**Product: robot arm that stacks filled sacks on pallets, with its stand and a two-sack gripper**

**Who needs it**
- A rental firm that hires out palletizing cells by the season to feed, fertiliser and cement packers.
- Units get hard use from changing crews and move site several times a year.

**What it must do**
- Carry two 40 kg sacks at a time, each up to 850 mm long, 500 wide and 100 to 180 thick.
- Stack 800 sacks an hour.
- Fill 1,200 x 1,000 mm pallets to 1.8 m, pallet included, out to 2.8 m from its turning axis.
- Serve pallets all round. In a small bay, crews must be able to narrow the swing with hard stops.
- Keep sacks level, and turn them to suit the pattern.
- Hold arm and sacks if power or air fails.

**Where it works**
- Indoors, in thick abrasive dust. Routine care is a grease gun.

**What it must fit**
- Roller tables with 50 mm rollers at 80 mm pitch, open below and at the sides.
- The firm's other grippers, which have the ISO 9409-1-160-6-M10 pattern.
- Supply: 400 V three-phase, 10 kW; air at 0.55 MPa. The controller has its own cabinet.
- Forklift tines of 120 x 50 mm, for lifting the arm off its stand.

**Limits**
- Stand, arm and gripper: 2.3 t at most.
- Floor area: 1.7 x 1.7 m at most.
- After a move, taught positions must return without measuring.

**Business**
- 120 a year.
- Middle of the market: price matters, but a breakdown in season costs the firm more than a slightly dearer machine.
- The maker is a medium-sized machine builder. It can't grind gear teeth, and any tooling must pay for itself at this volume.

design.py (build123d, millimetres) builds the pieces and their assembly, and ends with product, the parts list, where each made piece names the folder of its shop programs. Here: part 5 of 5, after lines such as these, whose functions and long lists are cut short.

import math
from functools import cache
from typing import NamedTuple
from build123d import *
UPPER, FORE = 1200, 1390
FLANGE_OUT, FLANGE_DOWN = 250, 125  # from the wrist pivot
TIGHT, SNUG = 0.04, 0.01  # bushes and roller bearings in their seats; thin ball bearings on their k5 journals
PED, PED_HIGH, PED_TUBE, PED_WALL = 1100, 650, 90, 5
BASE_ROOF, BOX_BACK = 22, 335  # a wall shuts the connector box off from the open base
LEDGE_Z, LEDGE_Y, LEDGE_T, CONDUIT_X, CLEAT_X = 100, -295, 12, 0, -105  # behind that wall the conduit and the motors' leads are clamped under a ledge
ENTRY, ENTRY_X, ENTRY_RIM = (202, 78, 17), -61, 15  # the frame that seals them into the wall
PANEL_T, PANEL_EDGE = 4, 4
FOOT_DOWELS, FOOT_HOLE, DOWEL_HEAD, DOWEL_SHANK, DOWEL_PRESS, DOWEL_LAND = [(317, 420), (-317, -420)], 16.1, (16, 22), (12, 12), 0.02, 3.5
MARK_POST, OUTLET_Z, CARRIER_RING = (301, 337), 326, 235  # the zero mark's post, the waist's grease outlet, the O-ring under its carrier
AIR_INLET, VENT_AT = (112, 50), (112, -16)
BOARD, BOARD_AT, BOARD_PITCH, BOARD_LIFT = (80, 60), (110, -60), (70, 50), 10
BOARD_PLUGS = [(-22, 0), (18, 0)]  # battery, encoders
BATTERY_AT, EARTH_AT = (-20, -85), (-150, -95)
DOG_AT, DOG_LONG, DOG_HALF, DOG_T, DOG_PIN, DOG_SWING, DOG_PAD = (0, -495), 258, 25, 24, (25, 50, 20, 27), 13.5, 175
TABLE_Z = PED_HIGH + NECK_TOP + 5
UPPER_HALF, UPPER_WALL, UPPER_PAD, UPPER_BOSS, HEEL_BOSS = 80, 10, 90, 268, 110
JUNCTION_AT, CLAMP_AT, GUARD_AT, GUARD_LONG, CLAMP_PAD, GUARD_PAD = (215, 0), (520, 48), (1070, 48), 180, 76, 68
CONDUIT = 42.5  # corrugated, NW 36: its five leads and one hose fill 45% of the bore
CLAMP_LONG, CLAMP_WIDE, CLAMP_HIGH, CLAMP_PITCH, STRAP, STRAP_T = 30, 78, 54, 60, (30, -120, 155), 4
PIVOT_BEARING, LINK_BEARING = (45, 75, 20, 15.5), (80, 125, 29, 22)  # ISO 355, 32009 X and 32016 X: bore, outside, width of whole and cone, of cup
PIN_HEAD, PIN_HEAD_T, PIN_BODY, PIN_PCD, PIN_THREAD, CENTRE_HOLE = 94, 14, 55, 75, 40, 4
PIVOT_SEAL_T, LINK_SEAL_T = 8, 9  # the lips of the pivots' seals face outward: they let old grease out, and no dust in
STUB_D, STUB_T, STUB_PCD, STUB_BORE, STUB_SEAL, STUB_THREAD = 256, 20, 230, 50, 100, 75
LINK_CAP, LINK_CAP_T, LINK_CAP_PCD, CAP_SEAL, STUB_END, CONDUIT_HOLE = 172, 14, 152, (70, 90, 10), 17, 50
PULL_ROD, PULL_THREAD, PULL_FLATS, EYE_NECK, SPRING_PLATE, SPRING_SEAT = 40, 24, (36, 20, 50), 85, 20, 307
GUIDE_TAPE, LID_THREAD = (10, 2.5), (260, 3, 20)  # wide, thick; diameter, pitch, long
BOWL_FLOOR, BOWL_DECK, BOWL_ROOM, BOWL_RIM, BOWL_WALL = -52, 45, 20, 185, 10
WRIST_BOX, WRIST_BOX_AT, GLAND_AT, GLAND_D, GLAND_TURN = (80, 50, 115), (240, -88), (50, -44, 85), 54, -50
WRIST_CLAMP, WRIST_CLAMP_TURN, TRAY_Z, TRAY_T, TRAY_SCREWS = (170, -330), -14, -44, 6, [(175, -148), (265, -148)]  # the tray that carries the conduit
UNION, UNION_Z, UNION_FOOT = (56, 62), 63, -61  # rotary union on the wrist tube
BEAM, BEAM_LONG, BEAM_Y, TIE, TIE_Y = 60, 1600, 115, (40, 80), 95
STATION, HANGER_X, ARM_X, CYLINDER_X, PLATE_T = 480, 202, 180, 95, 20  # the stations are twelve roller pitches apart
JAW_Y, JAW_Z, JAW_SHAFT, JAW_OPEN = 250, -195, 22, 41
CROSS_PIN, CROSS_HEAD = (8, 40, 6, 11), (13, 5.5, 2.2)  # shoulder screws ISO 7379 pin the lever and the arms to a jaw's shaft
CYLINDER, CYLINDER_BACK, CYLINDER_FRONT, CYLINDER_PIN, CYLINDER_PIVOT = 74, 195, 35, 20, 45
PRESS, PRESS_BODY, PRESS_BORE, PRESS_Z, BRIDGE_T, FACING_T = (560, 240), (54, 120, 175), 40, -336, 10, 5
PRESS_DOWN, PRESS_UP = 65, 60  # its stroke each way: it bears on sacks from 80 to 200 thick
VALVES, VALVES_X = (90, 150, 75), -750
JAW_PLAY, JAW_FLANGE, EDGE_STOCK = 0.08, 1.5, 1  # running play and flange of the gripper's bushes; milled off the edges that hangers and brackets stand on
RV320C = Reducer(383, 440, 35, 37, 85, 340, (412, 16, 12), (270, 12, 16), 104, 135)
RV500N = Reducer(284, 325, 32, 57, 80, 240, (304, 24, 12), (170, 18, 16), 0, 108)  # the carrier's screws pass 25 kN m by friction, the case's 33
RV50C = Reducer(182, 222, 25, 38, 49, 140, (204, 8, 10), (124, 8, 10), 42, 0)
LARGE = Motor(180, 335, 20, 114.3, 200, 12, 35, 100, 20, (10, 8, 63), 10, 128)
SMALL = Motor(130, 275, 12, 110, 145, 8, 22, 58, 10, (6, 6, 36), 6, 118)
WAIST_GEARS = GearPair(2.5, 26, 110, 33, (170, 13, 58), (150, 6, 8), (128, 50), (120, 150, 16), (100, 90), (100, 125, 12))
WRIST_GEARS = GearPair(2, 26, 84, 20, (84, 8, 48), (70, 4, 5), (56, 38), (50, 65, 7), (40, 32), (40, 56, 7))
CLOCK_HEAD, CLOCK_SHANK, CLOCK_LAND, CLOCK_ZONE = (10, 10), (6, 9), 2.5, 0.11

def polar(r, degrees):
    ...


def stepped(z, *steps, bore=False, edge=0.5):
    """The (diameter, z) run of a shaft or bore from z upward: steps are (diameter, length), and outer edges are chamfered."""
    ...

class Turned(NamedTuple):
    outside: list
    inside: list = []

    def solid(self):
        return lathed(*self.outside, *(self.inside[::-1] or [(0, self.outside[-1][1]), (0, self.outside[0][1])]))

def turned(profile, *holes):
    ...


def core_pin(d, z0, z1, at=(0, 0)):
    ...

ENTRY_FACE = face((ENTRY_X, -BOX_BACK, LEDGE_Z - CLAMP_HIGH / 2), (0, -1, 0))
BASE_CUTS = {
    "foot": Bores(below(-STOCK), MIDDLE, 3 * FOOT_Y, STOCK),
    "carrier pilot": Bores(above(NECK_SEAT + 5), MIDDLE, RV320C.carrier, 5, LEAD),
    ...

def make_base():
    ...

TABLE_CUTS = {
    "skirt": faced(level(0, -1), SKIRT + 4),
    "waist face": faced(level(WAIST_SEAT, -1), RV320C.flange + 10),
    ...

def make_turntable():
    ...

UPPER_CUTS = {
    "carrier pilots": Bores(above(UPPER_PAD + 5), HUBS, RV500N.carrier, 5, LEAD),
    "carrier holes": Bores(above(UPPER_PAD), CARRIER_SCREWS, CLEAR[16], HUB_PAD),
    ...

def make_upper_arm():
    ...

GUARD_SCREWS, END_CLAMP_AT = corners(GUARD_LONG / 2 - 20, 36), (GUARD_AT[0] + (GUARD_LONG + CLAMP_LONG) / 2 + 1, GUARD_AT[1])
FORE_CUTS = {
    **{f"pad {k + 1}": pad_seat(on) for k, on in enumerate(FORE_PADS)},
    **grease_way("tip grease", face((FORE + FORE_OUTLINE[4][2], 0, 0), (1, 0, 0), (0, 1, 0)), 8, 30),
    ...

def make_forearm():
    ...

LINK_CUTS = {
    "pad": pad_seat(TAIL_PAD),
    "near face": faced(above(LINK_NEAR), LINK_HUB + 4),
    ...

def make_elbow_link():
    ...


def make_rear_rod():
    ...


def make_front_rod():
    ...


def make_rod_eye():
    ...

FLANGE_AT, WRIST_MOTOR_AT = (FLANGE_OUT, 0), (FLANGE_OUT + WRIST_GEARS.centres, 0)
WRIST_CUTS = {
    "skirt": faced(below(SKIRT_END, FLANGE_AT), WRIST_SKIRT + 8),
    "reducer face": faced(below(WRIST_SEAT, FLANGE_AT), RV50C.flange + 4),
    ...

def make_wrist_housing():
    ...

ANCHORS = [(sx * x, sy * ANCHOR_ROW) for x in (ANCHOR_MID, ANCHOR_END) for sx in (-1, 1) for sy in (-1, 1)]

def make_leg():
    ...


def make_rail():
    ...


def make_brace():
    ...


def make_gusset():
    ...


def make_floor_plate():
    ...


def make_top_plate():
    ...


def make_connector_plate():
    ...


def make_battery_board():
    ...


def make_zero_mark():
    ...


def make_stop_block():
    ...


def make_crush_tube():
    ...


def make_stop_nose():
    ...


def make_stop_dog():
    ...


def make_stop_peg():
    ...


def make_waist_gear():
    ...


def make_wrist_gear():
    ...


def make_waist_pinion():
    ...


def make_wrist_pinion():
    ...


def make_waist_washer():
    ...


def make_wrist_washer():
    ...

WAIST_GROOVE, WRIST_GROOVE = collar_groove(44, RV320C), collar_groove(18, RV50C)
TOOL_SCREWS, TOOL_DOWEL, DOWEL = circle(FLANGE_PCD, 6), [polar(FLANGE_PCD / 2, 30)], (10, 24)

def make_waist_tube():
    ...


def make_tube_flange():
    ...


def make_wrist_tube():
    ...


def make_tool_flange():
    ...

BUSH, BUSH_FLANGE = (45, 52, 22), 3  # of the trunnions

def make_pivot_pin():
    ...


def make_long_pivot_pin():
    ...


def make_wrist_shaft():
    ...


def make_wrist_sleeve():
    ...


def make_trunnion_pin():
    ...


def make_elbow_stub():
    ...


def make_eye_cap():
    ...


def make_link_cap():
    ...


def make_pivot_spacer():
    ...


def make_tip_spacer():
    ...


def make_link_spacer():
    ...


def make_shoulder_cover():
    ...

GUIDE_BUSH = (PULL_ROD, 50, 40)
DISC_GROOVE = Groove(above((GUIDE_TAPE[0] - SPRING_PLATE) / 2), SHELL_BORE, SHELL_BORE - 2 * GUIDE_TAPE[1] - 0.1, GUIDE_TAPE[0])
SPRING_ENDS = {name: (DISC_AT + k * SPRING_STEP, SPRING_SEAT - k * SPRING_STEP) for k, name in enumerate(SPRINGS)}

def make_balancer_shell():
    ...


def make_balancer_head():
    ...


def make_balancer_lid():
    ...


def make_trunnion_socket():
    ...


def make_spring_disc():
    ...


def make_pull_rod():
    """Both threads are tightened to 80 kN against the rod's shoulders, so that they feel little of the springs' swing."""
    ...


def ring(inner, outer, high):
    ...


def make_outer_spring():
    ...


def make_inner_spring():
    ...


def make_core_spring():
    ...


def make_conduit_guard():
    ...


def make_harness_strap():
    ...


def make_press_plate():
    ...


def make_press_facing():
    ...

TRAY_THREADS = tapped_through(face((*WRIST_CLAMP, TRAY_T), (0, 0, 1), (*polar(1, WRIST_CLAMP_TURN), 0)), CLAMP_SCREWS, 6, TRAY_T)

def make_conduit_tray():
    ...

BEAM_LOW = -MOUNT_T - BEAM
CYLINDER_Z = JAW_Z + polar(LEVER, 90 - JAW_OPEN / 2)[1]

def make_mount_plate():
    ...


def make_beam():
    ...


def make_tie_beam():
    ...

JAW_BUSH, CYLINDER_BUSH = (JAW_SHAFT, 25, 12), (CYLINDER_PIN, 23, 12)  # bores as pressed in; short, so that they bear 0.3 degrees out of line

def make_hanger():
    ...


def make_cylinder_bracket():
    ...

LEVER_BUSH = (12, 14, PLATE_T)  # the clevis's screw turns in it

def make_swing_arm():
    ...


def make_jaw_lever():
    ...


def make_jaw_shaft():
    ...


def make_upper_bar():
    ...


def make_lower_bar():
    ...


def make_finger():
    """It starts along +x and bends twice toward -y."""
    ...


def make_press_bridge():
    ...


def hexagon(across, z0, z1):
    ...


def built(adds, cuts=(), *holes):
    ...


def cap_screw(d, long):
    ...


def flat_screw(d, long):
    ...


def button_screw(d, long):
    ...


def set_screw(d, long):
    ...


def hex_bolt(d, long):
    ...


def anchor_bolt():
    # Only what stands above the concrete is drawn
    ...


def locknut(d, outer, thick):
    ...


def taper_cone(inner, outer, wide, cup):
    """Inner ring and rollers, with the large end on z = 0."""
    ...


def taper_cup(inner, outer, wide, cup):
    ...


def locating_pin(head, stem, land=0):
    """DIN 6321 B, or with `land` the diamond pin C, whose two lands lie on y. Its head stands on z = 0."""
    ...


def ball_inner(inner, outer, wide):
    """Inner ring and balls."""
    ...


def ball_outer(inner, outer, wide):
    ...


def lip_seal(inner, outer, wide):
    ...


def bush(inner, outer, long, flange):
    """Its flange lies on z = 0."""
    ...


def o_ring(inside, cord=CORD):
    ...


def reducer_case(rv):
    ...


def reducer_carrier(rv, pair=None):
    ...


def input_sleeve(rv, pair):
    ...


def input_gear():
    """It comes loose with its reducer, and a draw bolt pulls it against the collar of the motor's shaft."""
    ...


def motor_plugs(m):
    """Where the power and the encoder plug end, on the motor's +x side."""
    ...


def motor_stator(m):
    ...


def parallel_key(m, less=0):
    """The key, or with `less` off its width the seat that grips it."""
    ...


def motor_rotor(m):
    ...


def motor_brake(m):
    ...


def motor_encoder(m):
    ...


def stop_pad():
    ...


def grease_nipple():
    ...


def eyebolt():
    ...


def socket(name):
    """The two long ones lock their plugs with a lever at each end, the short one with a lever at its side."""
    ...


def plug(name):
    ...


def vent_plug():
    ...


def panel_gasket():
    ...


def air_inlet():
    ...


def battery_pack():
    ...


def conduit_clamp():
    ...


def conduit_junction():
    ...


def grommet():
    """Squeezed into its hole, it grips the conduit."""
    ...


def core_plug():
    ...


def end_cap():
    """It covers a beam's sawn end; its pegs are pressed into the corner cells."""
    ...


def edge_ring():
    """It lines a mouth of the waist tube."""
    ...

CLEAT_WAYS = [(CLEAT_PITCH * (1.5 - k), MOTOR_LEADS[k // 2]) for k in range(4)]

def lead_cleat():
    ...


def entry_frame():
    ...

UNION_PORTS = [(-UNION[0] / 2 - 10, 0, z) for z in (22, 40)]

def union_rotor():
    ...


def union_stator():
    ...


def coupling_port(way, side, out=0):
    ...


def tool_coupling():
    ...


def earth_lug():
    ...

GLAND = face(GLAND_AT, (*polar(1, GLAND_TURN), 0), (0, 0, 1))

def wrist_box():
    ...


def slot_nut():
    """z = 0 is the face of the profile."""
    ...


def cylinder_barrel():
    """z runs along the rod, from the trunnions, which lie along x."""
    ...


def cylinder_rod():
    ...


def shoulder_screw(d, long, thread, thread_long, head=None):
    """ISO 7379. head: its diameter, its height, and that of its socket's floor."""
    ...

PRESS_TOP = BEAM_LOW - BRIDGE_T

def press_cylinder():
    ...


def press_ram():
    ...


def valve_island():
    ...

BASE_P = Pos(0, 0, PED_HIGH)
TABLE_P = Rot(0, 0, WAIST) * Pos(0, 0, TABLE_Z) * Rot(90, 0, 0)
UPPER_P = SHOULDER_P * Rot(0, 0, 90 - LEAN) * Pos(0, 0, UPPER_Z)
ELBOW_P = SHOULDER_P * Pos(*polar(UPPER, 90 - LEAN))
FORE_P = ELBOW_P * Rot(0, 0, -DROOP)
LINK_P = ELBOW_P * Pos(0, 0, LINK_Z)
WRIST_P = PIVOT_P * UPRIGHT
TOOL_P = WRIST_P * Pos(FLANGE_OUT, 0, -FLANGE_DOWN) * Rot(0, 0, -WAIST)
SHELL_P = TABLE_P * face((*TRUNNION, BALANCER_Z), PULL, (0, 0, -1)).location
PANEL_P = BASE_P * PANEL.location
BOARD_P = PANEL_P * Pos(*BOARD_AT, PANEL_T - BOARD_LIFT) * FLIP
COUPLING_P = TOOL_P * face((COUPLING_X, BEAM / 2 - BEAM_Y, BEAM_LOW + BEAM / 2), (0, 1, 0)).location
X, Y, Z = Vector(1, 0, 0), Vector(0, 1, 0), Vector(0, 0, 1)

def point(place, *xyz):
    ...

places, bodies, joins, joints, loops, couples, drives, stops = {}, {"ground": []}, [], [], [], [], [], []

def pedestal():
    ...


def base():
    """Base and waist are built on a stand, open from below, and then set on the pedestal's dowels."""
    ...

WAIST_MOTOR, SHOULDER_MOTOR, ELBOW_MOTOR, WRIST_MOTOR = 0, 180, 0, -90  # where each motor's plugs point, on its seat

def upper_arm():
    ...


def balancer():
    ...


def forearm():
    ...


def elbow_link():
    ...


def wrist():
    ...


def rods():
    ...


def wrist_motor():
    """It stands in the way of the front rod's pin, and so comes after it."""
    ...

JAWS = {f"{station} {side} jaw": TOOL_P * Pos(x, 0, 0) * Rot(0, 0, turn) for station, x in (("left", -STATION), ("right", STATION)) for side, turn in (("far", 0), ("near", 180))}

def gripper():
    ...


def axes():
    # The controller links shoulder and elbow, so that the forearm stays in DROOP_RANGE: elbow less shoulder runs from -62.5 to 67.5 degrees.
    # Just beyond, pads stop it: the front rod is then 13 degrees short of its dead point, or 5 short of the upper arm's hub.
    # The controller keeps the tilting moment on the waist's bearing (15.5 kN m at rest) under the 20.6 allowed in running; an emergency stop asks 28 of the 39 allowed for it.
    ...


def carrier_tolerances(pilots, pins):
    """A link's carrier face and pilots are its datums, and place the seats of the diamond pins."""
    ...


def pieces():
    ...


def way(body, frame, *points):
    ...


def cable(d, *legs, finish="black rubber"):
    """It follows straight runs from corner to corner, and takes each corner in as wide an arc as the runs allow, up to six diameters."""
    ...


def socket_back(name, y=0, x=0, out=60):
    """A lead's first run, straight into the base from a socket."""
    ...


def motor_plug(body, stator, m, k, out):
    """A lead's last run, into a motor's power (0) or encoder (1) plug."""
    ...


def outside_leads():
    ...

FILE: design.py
def base_leads(mouth):
    """From the sockets to the conduit's mouth, the battery and the earth screw."""
    def gather(k):
        x, z = polar(10, 90 * k)
        return way("ground", BASE_P, mouth + Vector(x, -55, z), mouth + Vector(x, 0, z))
    air = way("ground", PANEL_P, (*AIR_INLET, PANEL_T - 24), (*AIR_INLET, -80))
    return [cable(16, socket_back("Power", -30), gather(2)), cable(10, socket_back("Encoder", -25), gather(3)), cable(8, socket_back("Tool"), gather(1)), cable(10, air, gather(0)),
            cable(4, socket_back("Power", -50, out=30), way("ground", PANEL_P, (EARTH_AT[0] + 55, EARTH_AT[1], -40), (EARTH_AT[0] + 55, EARTH_AT[1], -3), (EARTH_AT[0] + 22, EARTH_AT[1], -3)), finish="#8fbf1f plastic"),
            *[cable(2, way("ground", PANEL_P * Pos(0, y), (*BATTERY_AT, -22), (*BATTERY_AT, -45)), way("ground", BOARD_P * Pos(0, -y), (*BOARD_PLUGS[0], 38), (*BOARD_PLUGS[0], 1.6)), finish=finish)
              for y, finish in ((-1.25, "red plastic"), (1.25, "black plastic"))],
            cable(5, socket_back("Encoder", -38, out=45), way("ground", BOARD_P, (*BOARD_PLUGS[1], 58), (*BOARD_PLUGS[1], 1.6)))]


def turntable_leads():
    """Power and encoder leads of the waist and shoulder motors, up through the waist tube. They twist freely over 1 m, between the base's cleat and the turntable's."""
    stators = [TABLE_P * TABLE_CUTS[seat].face.location * Rot(0, 0, turn) for seat, turn in (("waist spigot", WAIST_MOTOR), ("spigot", SHOULDER_MOTOR))]
    leads, cleat, low = [], TABLE_CUTS["cleat"].face.location, ENTRY_FACE.origin.Z
    for n, stator in enumerate(stators):
        for k, name in enumerate(("Power", "Encoder")):
            (along, d), x, z = CLEAT_WAYS[2 * k + n], 24 - 12 * k, 2 - 16 * n - 10 * k
            out, y, _ = (cleat * Pos(along, 0, CLAMP_HIGH / 2)).position
            fixed = way("ground", BASE_P, *[(CLEAT_X - along, run, low) for run in (-BOX_BACK - 75, LEDGE_Y - 12, LEDGE_Y + 12, LEDGE_Y + 60)])
            rise = way("ground", TABLE_P, (x, PED_HIGH + low - TABLE_Z - 15 * (2 * n + k), z)) + way("turntable", TABLE_P, (x, y, z))
            held = way("turntable", TABLE_P * cleat, *[(along, run, CLAMP_HIGH / 2) for run in (-72, -12, 12)])
            turn = [(out + 2, y, 170 + 16 * k), (240 + 10 * k, y + 50, 170 + 16 * k) if n == 0 else (135 - 20 * k, y, 330 + 48 * k)]
            leads.append(cable(d, socket_back(name, 30 - 22 * n, 16 * n - 8), fixed, rise, held, way("turntable", TABLE_P, *turn), motor_plug("turntable", stator, LARGE, k, 78)))
    return leads


def conduits(mouth):
    """The arm's harness: up the waist tube, round the yoke, through the upper arm and its stub, over the elbow and down the forearm."""
    near, far = (TABLE_P * TABLE_CUTS[f"{side} clamp"].face.location * Pos(0, 0, CLAMP_HIGH / 2) for side in ("near", "far"))
    crest = LINK_P * LINK_CUTS["clamp"].face.location * Pos(0, 0, CLAMP_HIGH / 2)
    tray = WRIST_P * Pos(0, 0, TRAY_Z - TRAY_T) * TRAY_THREADS.face.location * Pos(0, 0, CLAMP_HIGH / 2)
    end = FORE_P * FORE_CUTS["end clamp screws"].face.location * Pos(0, 0, CLAMP_HIGH / 2)
    junction = FORE_P * Pos(*JUNCTION_AT, CLAMP_PAD + (CLAMP_HIGH + STRAP_T) / 2)
    gland = WRIST_P * Pos(*WRIST_BOX_AT, BOWL_DECK - 3) * GLAND.location
    trunk = cable(CONDUIT, way("ground", BASE_P, mouth, mouth + Y * 130, (-13, -14, mouth.Z)), way("turntable", BASE_P, (-13, -14, 660)), way("turntable", TABLE_P, (40, 530, 14)),
                  way("turntable", near, (200, 20, 34), (55, 0, 0), (-55, 0, 0), (-190, 0, 0)),
                  way("turntable", TABLE_P, (-450, 170, -150)), way("turntable", far, (-190, 0, 0), (-70, 0, 0), (130, 0, 0), (300, 0, 0)),
                  way("upper arm", UPPER_P, (0, 0, -370), (0, 0, -UPPER_PAD - 25), (0, 0, -UPPER_PAD - 16), (0, 0, 23), (UPPER, 0, 17), (UPPER, 0, -UPPER_PAD - 21), (UPPER, 0, -245), (UPPER, 0, -375)),
                  way("link", crest, (-208, 0, 0), (-40, 0, 0), (30, 0, 0), (140, 0, 0)), way("link", ELBOW_P, (275, 570, -70)), way("forearm", ELBOW_P, (285, 500, 130)), way("forearm", junction, (0, 190, 0), (0, 55, 0)))
    clamp, guard = CLAMP_PAD + CLAMP_HIGH / 2, GUARD_PAD + CLAMP_HIGH / 2
    down = way("forearm", FORE_P, (CLAMP_AT[0] - 60, CLAMP_AT[1], clamp), (CLAMP_AT[0] + 60, CLAMP_AT[1], clamp), (GUARD_AT[0] - 160, GUARD_AT[1], guard), (*END_CLAMP_AT, guard))
    # Between its two clamps at the wrist it bows outward, and is 30 longer than the level forearm needs.
    bow = way("forearm", end, (CLAMP_LONG / 2, 0, 0), (122, 0, 0)) + way("wrist", WRIST_P, (-42, -344, 9)) + way("wrist", tray, (-43, 0, 0), (-CLAMP_LONG / 2, 0, 0))
    loop_in = way("wrist", tray, (CLAMP_LONG / 2, 0, 0), (113, 0, 0)) + way("wrist", WRIST_P, (336, -286, 77)) + way("wrist", gland, (0, 0, 89), (0, 0, 0))
    return [trunk, cable(CONDUIT, way("forearm", junction, (55, 0, 0), (110, 0, 0)), down, bow, loop_in)]


def arm_leads():
    elbow = FORE_P * FORE_CUTS["spigot"].face.location * Rot(0, 0, ELBOW_MOTOR)
    flange = WRIST_P * WRIST_CUTS["spigot"].face.location * Rot(0, 0, WRIST_MOTOR)
    box, leads = WRIST_P * Pos(*WRIST_BOX_AT, BOWL_DECK - 3 + WRIST_BOX[2]), []
    for k, (large, small) in enumerate(((14, 10), (8, 8))):
        x = JUNCTION_AT[0] - 10 + 22 * k
        leads.append(cable(large, way("forearm", FORE_P, (x, 0, CLAMP_PAD + CLAMP_HIGH)), motor_plug("forearm", elbow, LARGE, k, x - motor_plugs(LARGE)[k].X)))
        x, top = 20 - 30 * k, motor_plugs(SMALL)[k].Z + 3 - WRIST_BOX[2]
        leads.append(cable(small, way("wrist", box, (x, 0, 0), (x, 0, top), (x + 20, -75, top)), motor_plug("wrist", flange, SMALL, k, 46 + 12 * k)))
    # Air and signals end at the rotary union, and turn with the flange below it.
    union = WRIST_P * Pos(*FLANGE_AT, UNION_Z)
    for d, side, port in zip((10, 8), (-1, 1), UNION_PORTS):
        y = 7 * side
        start = (WRIST_BOX_AT[0] - WRIST_BOX[0] / 2, WRIST_BOX_AT[1] + y, 135 - y)
        leads.append(cable(d, way("wrist", WRIST_P, start, (140 + y, *start[1:])), way("wrist", union, (140 + y - FLANGE_OUT, *port[1:]), port)))
        _, lane, z = (TOOL_P.inverse() * COUPLING_P * Pos(*coupling_port(1, side))).position
        leads.append(cable(d, way("tool", TOOL_P, (0, -y, FLANGE_DOWN + UNION_Z), (0, -y, z)), way("tool", COUPLING_P, coupling_port(1, side, 60), coupling_port(1, side))))
        leads.append(cable(d, way("tool", COUPLING_P, coupling_port(-1, side)),
                           way("tool", TOOL_P, (VALVES_X - 95 + y, lane, z), (VALVES_X - 95 + y, y - 80, -116), (VALVES_X + 4 - VALVES[0] / 2, y - 80, -116))))
    return leads


def gripper_leads():
    """To each cylinder two hoses, and a lead for its reed switches."""
    leads, services = [], ((8, "black rubber"), (8, "black rubber"), (5, "#55585c plastic"))
    for n, name in enumerate([*JAWS, "left far jaw", "right far jaw"]):
        for k, (d, finish) in enumerate(services):
            x, z, lane, high = VALVES_X - 35 + 14 * n, BEAM_LOW - 22 - 12 * k, 12 * n - 12, -36 + 9 * k
            start = way("tool", TOOL_P, (x, VALVES[1] / 2 - 20 - BEAM_Y, z), (x, lane, z), (x, lane, high))
            if n >= len(JAWS):
                port = JAWS[name] * Pos(-PRESS_BODY[0] / 2, 14 * k - 14, PRESS_TOP - (20, 160, 90)[k])
                at = (TOOL_P.inverse() * port).position
                end = way("tool", TOOL_P, (at.X - 34, at.Y, high)) + way("tool", port, (-34, 0, 0), (0, 0, 0))
            else:
                port = JAWS[name] * Pos(CYLINDER_X, -BEAM_Y - (166, 60, 110)[k], CYLINDER_Z + (CYLINDER - 3 * (k > 0)) / 2)
                at = (TOOL_P.inverse() * port).position
                end = way("tool", TOOL_P, (at.X - 125, lane, high), (at.X - 70, at.Y / 3, 26 + 6 * k), (at.X, at.Y, 22 - 8 * k)) + way(f"{name} barrel", port, (0, 0, 0))
            leads.append(cable(d, start, end, finish=finish))
    return leads


def cables():
    mouth = Vector(CONDUIT_X, -BOX_BACK - ENTRY[2] - 5, ENTRY_FACE.origin.Z)
    return [*outside_leads(), *base_leads(mouth), *turntable_leads(), *conduits(mouth), *arm_leads(), *gripper_leads()]


def copies(piece, shape):
    return [place * shape for place in places[piece]]


if __name__ == "__main__":
    axes()
    order = [*pedestal(), *base(), *upper_arm(), *balancer(), *forearm(), *elbow_link(), *wrist(), *rods(), *wrist_motor(), *gripper()]
    assembly = Compound(children=[
        *copies("Floor plate", make_floor_plate()),  # Floor plate
        *copies("Leg", make_leg()),  # Leg
        *copies("Rail", make_rail()),  # Rail
        *copies("Brace", make_brace()),  # Brace
        *copies("Gusset", make_gusset()),  # Gusset
        *copies("Top plate", make_top_plate()),  # Top plate
        *copies("Base dowel", locating_pin(DOWEL_HEAD, DOWEL_SHANK)),  # Base dowel
        *copies("Diamond pin", locating_pin(DOWEL_HEAD, DOWEL_SHANK, DOWEL_LAND)),  # Diamond pin
        *copies("Carrier diamond pin", locating_pin(CLOCK_HEAD, CLOCK_SHANK, CLOCK_LAND)),  # Carrier diamond pin
        *copies("Anchor bolt", anchor_bolt()),  # Anchor bolt
        *copies("Connector plate", make_connector_plate()),  # Connector plate
        *copies("Standoff", ring(3, 4.2, BOARD_LIFT)),  # Standoff
        *copies("Battery board", make_battery_board()),  # Battery board
        *copies("Battery pack", battery_pack()),  # Battery pack
        *copies("Earth lug", earth_lug()),  # Earth lug
        *copies("Air inlet", air_inlet()),  # Air inlet
        *copies("Inlet nut", built([hexagon(24, 0, 6)], [core_pin(16, 0, 6)])),  # Inlet nut
        *copies("Power socket", socket("Power")),  # Power socket
        *copies("Power plug", plug("Power")),  # Power plug
        *copies("Encoder socket", socket("Encoder")),  # Encoder socket
        *copies("Encoder plug", plug("Encoder")),  # Encoder plug
        *copies("Tool socket", socket("Tool")),  # Tool socket
        *copies("Tool plug", plug("Tool")),  # Tool plug
        *copies("Vent plug", vent_plug()),  # Vent plug
        *copies("Panel gasket", panel_gasket()),  # Panel gasket
        *copies("Entry frame", entry_frame()),  # Entry frame
        *copies("Base", make_base()),  # Base
        *copies("Conduit clamp", conduit_clamp()),  # Conduit clamp
        *copies("Washer M20", ring(21, 37, 3)),  # Washer M20
        *copies("Zero mark", make_zero_mark()),  # Zero mark
        *copies("Stop block", make_stop_block()),  # Stop block
        *copies("Crush tube", make_crush_tube()),  # Crush tube
        *copies("Stop nose", make_stop_nose()),  # Stop nose
        *copies("Stop dog", make_stop_dog()),  # Stop dog
        *copies("Dog screw", shoulder_screw(*DOG_PIN)),  # Dog screw
        *copies("Stop peg", make_stop_peg()),  # Stop peg
        *copies("Outlet plug", set_screw(16, 16)),  # Outlet plug
        *copies("Carrier O-ring", o_ring(CARRIER_RING)),  # Carrier O-ring
        *copies("Turntable", make_turntable()),  # Turntable
        *copies("Waist reducer case", reducer_case(RV320C)),  # Waist reducer case
        *copies("Waist reducer carrier", reducer_carrier(RV320C, WAIST_GEARS)),  # Waist reducer carrier
        *copies("Waist reducer sleeve", input_sleeve(RV320C, WAIST_GEARS)),  # Waist reducer sleeve
        *copies("Waist O-ring", o_ring(RV320C.pilot - 4.8, 3)),  # Waist O-ring
        *copies("Waist gear", make_waist_gear()),  # Waist gear
        *copies("Waist bearing outer", ball_outer(*WAIST_GEARS.bearing)),  # Waist bearing outer
        *copies("Waist bearing inner", ball_inner(*WAIST_GEARS.bearing)),  # Waist bearing inner
        *copies("Waist tube", make_waist_tube()),  # Waist tube
        *copies("Tube flange", make_tube_flange()),  # Tube flange
        *copies("Waist collar O-ring", o_ring(WAIST_GROOVE.inner)),  # Waist collar O-ring
        *copies("Waist seal", lip_seal(*WAIST_GEARS.seal)),  # Waist seal
        *copies("Edge ring", edge_ring()),  # Edge ring
        *copies("Lead cleat", lead_cleat()),  # Lead cleat
        *copies("Grease nipple", grease_nipple()),  # Grease nipple
        *copies("Drain plug", set_screw(8, 10)),  # Drain plug
        *copies("Arm reducer case", reducer_case(RV500N)),  # Arm reducer case
        *copies("Arm reducer carrier", reducer_carrier(RV500N)),  # Arm reducer carrier
        *copies("Arm input gear", input_gear()),  # Arm input gear
        *copies("Arm O-ring", o_ring(RV500N.pilot - 4.8, 3)),  # Arm O-ring
        *copies("Upper arm", make_upper_arm()),  # Upper arm
        *copies("Stop pad", stop_pad()),  # Stop pad
        *copies("Shoulder cover", make_shoulder_cover()),  # Shoulder cover
        *copies("Grommet", grommet()),  # Grommet
        *copies("Core plug", core_plug()),  # Core plug
        *copies("End cap", end_cap()),  # End cap
        *copies("Balancer shell", make_balancer_shell()),  # Balancer shell
        *copies("Balancer head", make_balancer_head()),  # Balancer head
        *copies("Trunnion socket", make_trunnion_socket()),  # Trunnion socket
        *copies("Trunnion bush", bush(*BUSH, BUSH_FLANGE)),  # Trunnion bush
        *copies("Pull rod", make_pull_rod()),  # Pull rod
        *copies("Spring disc", make_spring_disc()),  # Spring disc

        *copies("Guide tape", ring(DISC_GROOVE.inner, DISC_GROOVE.inner + 2 * GUIDE_TAPE[1], GUIDE_TAPE[0])),  # Guide tape
        *copies("Rod nut", built([hexagon(36, 0, 24)], [core_pin(PULL_THREAD, 0, 24)])),  # Rod nut
        *copies("Rod eye", make_rod_eye()),  # Rod eye
        *copies("Pivot cup", taper_cup(*PIVOT_BEARING)),  # Pivot cup
        *copies("Pivot cone", taper_cone(*PIVOT_BEARING)),  # Pivot cone
        *copies("Pivot spacer", make_pivot_spacer()),  # Pivot spacer
        *copies("Tip spacer", make_tip_spacer()),  # Tip spacer
        *copies("Pivot seal", lip_seal(PIN_BODY, PIVOT_BEARING[1], PIVOT_SEAL_T)),  # Pivot seal
        *copies("Guide bush", bush(*GUIDE_BUSH, 2)),  # Guide bush
        *copies("Outer spring", make_outer_spring()),  # Outer spring
        *copies("Inner spring", make_inner_spring()),  # Inner spring
        *copies("Core spring", make_core_spring()),  # Core spring
        *copies("Balancer lid", make_balancer_lid()),  # Balancer lid
        *copies("Eyebolt", eyebolt()),  # Eyebolt
        *copies("Trunnion pin", make_trunnion_pin()),  # Trunnion pin
        *copies("Pivot pin", make_pivot_pin()),  # Pivot pin
        *copies("Pivot locknut", locknut(PIN_THREAD, 58, 9)),  # Pivot locknut
        *copies("Eye cap", make_eye_cap()),  # Eye cap
        *copies("Forearm", make_forearm()),  # Forearm
        *copies("Harness strap", make_harness_strap()),  # Harness strap
        *copies("Conduit junction", conduit_junction()),  # Conduit junction
        *copies("Conduit guard", make_conduit_guard()),  # Conduit guard
        *copies("Elbow link", make_elbow_link()),  # Elbow link
        *copies("Link cup", taper_cup(*LINK_BEARING)),  # Link cup
        *copies("Link cone", taper_cone(*LINK_BEARING)),  # Link cone
        *copies("Link seal", lip_seal(STUB_SEAL, LINK_BEARING[1], LINK_SEAL_T)),  # Link seal
        *copies("Elbow stub", make_elbow_stub()),  # Elbow stub
        *copies("Link locknut", locknut(STUB_THREAD, 98, 13)),  # Link locknut
        *copies("Link cap", make_link_cap()),  # Link cap
        *copies("Link spacer", make_link_spacer()),  # Link spacer
        *copies("Cap seal", lip_seal(*CAP_SEAL)),  # Cap seal
        *copies("Tool flange", make_tool_flange()),  # Tool flange
        *copies("Wrist tube", make_wrist_tube()),  # Wrist tube
        *copies("Wrist collar O-ring", o_ring(WRIST_GROOVE.inner)),  # Wrist collar O-ring
        *copies("Wrist housing", make_wrist_housing()),  # Wrist housing
        *copies("Wrist reducer case", reducer_case(RV50C)),  # Wrist reducer case
        *copies("Wrist reducer carrier", reducer_carrier(RV50C, WRIST_GEARS)),  # Wrist reducer carrier
        *copies("Wrist reducer sleeve", input_sleeve(RV50C, WRIST_GEARS)),  # Wrist reducer sleeve
        *copies("Wrist O-ring", o_ring(RV50C.pilot - 4.8, 3)),  # Wrist O-ring
        *copies("Wrist gear", make_wrist_gear()),  # Wrist gear
        *copies("Wrist bearing outer", ball_outer(*WRIST_GEARS.bearing)),  # Wrist bearing outer
        *copies("Wrist bearing inner", ball_inner(*WRIST_GEARS.bearing)),  # Wrist bearing inner
        *copies("Wrist seal", lip_seal(*WRIST_GEARS.seal)),  # Wrist seal
        *copies("Wrist sleeve", make_wrist_sleeve()),  # Wrist sleeve
        *copies("Wrist shaft", make_wrist_shaft()),  # Wrist shaft
        *copies("Rear rod", make_rear_rod()),  # Rear rod
        *copies("Front rod", make_front_rod()),  # Front rod
        *copies("Long pivot pin", make_long_pivot_pin()),  # Long pivot pin
        *copies("Large stator", motor_stator(LARGE)),  # Large stator
        *copies("Large rotor", motor_rotor(LARGE)),  # Large rotor
        *copies("Large brake", motor_brake(LARGE)),  # Large brake
        *copies("Large encoder", motor_encoder(LARGE)),  # Large encoder
        *copies("Large key", parallel_key(LARGE)),  # Large key
        *copies("Waist pinion", make_waist_pinion()),  # Waist pinion
        *copies("Waist washer", make_waist_washer()),  # Waist washer
        *copies("Large O-ring", o_ring(LARGE.o_ring)),  # Large O-ring
        *copies("Small stator", motor_stator(SMALL)),  # Small stator
        *copies("Small rotor", motor_rotor(SMALL)),  # Small rotor
        *copies("Small brake", motor_brake(SMALL)),  # Small brake
        *copies("Small encoder", motor_encoder(SMALL)),  # Small encoder
        *copies("Small key", parallel_key(SMALL)),  # Small key
        *copies("Wrist pinion", make_wrist_pinion()),  # Wrist pinion
        *copies("Wrist washer", make_wrist_washer()),  # Wrist washer
        *copies("Small O-ring", o_ring(SMALL.o_ring)),  # Small O-ring
        *copies("Wrist box", wrist_box()),  # Wrist box
        *copies("Union stator", union_stator()),  # Union stator
        *copies("Union rotor", union_rotor()),  # Union rotor
        *copies("Conduit tray", make_conduit_tray()),  # Conduit tray
        *copies("Tool coupling", tool_coupling()),  # Tool coupling
        *copies("Beam", make_beam()),  # Beam
        *copies("Slot nut", slot_nut()),  # Slot nut
        *copies("Mount plate", make_mount_plate()),  # Mount plate
        *copies("Tie beam", make_tie_beam()),  # Tie beam
        *copies("Hanger", make_hanger()),  # Hanger
        *copies("Jaw bush", bush(*JAW_BUSH, JAW_FLANGE)),  # Jaw bush
        *copies("Valve island", valve_island()),  # Valve island
        *copies("Jaw cylinder", cylinder_barrel()),  # Jaw cylinder
        *copies("Jaw piston", cylinder_rod()),  # Jaw piston
        *copies("Cylinder bracket", make_cylinder_bracket()),  # Cylinder bracket
        *copies("Cylinder bush", bush(*CYLINDER_BUSH, JAW_FLANGE)),  # Cylinder bush
        *copies("Swing arm", make_swing_arm()),  # Swing arm
        *copies("Upper bar", make_upper_bar()),  # Upper bar
        *copies("Lower bar", make_lower_bar()),  # Lower bar
        *copies("Finger", make_finger()),  # Finger
        *copies("Jaw lever", make_jaw_lever()),  # Jaw lever
        *copies("Lever bush", ring(LEVER_BUSH[0] + 0.05, LEVER_BUSH[1] + TIGHT, LEVER_BUSH[2])),  # Lever bush
        *copies("Shoulder screw", shoulder_screw(12, PLATE_T + 10, 10, 16)),  # Shoulder screw
        *copies("Jaw shaft", make_jaw_shaft()),  # Jaw shaft
        *copies("Cross pin screw", shoulder_screw(*CROSS_PIN, CROSS_HEAD)),  # Cross pin screw
        *copies("Press cylinder", press_cylinder()),  # Press cylinder
        *copies("Press ram", press_ram()),  # Press ram
        *copies("Press bridge", make_press_bridge()),  # Press bridge
        *copies("Press plate", make_press_plate()),  # Press plate
        *copies("Press facing", make_press_facing()),  # Press facing
        *copies("Dowel", turned(Turned(stepped(0, DOWEL, edge=1)))),  # Dowel
        *copies("Bolt M20x60", hex_bolt(20, 60)),  # Bolt M20x60
        *copies("Button screw M8x12", button_screw(8, 12)),  # Button screw M8x12
        *copies("Flat screw M5x16", flat_screw(5, 16)),  # Flat screw M5x16
        *copies("Flat screw M5x25", flat_screw(5, 25)),  # Flat screw M5x25
        *copies("Flat screw M6x16", flat_screw(6, 16)),  # Flat screw M6x16
        *copies("Flat screw M6x25", flat_screw(6, 25)),  # Flat screw M6x25
        *copies("Flat screw M8x40", flat_screw(8, 40)),  # Flat screw M8x40
        *copies("Flat screw M10x30", flat_screw(10, 30)),  # Flat screw M10x30
        *copies("Screw M3x8", cap_screw(3, 8)),  # Screw M3x8
        *copies("Screw M4x8", cap_screw(4, 8)),  # Screw M4x8
        *copies("Screw M6x12", cap_screw(6, 12)),  # Screw M6x12
        *copies("Screw M6x16", cap_screw(6, 16)),  # Screw M6x16
        *copies("Screw M6x20", cap_screw(6, 20)),  # Screw M6x20
        *copies("Screw M6x25", cap_screw(6, 25)),  # Screw M6x25
        *copies("Screw M6x65", cap_screw(6, 65)),  # Screw M6x65
        *copies("Screw M8x16", cap_screw(8, 16)),  # Screw M8x16
        *copies("Screw M8x20", cap_screw(8, 20)),  # Screw M8x20
        *copies("Screw M8x25", cap_screw(8, 25)),  # Screw M8x25
        *copies("Screw M8x35", cap_screw(8, 35)),  # Screw M8x35
        *copies("Screw M8x40", cap_screw(8, 40)),  # Screw M8x40
        *copies("Screw M8x70", cap_screw(8, 70)),  # Screw M8x70
        *copies("Screw M10x20", cap_screw(10, 20)),  # Screw M10x20
        *copies("Screw M10x30", cap_screw(10, 30)),  # Screw M10x30
        *copies("Screw M10x40", cap_screw(10, 40)),  # Screw M10x40
        *copies("Screw M10x80", cap_screw(10, 80)),  # Screw M10x80
        *copies("Screw M12x35", cap_screw(12, 35)),  # Screw M12x35
        *copies("Screw M12x50", cap_screw(12, 50)),  # Screw M12x50
        *copies("Screw M12x55", cap_screw(12, 55)),  # Screw M12x55
        *copies("Screw M16x55", cap_screw(16, 55)),  # Screw M16x55
        *copies("Screw M20x45", cap_screw(20, 45)),  # Screw M20x45
        *copies("Set screw M6x8", set_screw(6, 8)),  # Set screw M6x8
        *copies("Set screw M8x12", set_screw(8, 12)),  # Set screw M8x12
        *copies("Set screw M20x20", set_screw(20, 20)),  # Set screw M20x20
    ])
    product = {
        "name": "Four-axis sack palletizing robot",
        "yearly": 120,
        "pieces": pieces(),
        "bodies": bodies,
        "joins": joins,
        "joints": joints,
        "loops": loops,
        "couples": couples,
        "drives": drives,
        "stops": stops,
        "followers": [{"joint": "dog", "between": ["Stop dog-1", "Stop peg-1"], "pushed": True}],
        "springs": [{"copy": f"{name} spring-1", "from": ["balancer", point(SHELL_P, 0, 0, seat)], "to": ["plunger", point(SHELL_P, 0, 0, start)]} for name, (start, seat) in SPRING_ENDS.items()],
        # The controller has its own cabinet (400 V three-phase, fused at 32 A): four servo drives, a fused 24 V 10 A supply, and a two-channel stop circuit,
        # whose buttons and gate switches switch the drives' torque off and drop the brakes.
        # Power plug:   waist, shoulder and elbow drives, 400 V, 16.5 A each (42 A for 3 s), on 4 x 4 mm2; flange drive, 5 A (15 A peak), on 4 x 1.5 mm2.
        #               Each lead has an earth core to its motor's frame, and a pair for its brake, 24 V 1.2 A from the drive's brake output.
        #               The base is earthed through a screw of its own on the panel.
        # Encoder plug: each drive's feedback input, 5 V 0.2 A and a serial pair; 3.6 V from the battery board keeps the turns counted.
        # Tool plug:    24 V 2 A and a field bus to the valve island: twelve valve coils, twelve reed switches. Air inlet: 0.55 MPa to the same island.
        #               Both pass the flange's axis through the rotary union, and plug in on the gripper's beam.
        # Waist and shoulder leads rise through the waist tube; the others share the conduit to the elbow's distributor and the wrist box.
        "cables": cables(),
        "tools": [{"on": "Tool flange-1", "at": point(TOOL_P, 0, 0, -420), "payload_kg": 80}],  # two 40 kg sacks; with the gripper 180 kg at the flange, 5 more than the drives' sums allow for
        # The balancer is loaded on a press, and goes in and out with a spacer between its eye and head
        "order": order,
        "tolerances": {"Base": carrier_tolerances(BASE_CUTS["carrier pilot"], BASE_CUTS["carrier dowel"]),
                       "Upper arm": carrier_tolerances(UPPER_CUTS["carrier pilots"], UPPER_CUTS["dowels"])},
        "stands": False,
        "mounted": ["Floor plate-1", *[f"Anchor bolt-{k + 1}" for k in range(len(ANCHORS))]],
        "show": [
            {"move": {"shoulder": 14, "elbow": 4}, "seconds": 0.7},
            {"move": {name: JAW_OPEN for name in JAWS}, "seconds": 0.4},
            {"move": {"shoulder": -12, "elbow": 18, "left press": PRESS_UP, "right press": PRESS_UP}, "seconds": 0.8},
            {"move": {"waist": 100, "flange": -85}, "seconds": 1.2},
            {"move": {"shoulder": 6, "elbow": -4}, "seconds": 0.7},
            {"move": {**{name: 0 for name in JAWS}, "left press": 0, "right press": 0}, "seconds": 0.4},
            {"move": {"shoulder": -10, "elbow": 14}, "seconds": 0.6},
            {"move": {"waist": 0, "flange": 0, "shoulder": 0, "elbow": 0}, "seconds": 1.3},
        ],
        "spec": {"grams": 1_900_000, "volts": 400, "watts": 10000},  # an estimate: arm 1300 kg, pedestal 500, gripper 100
    }
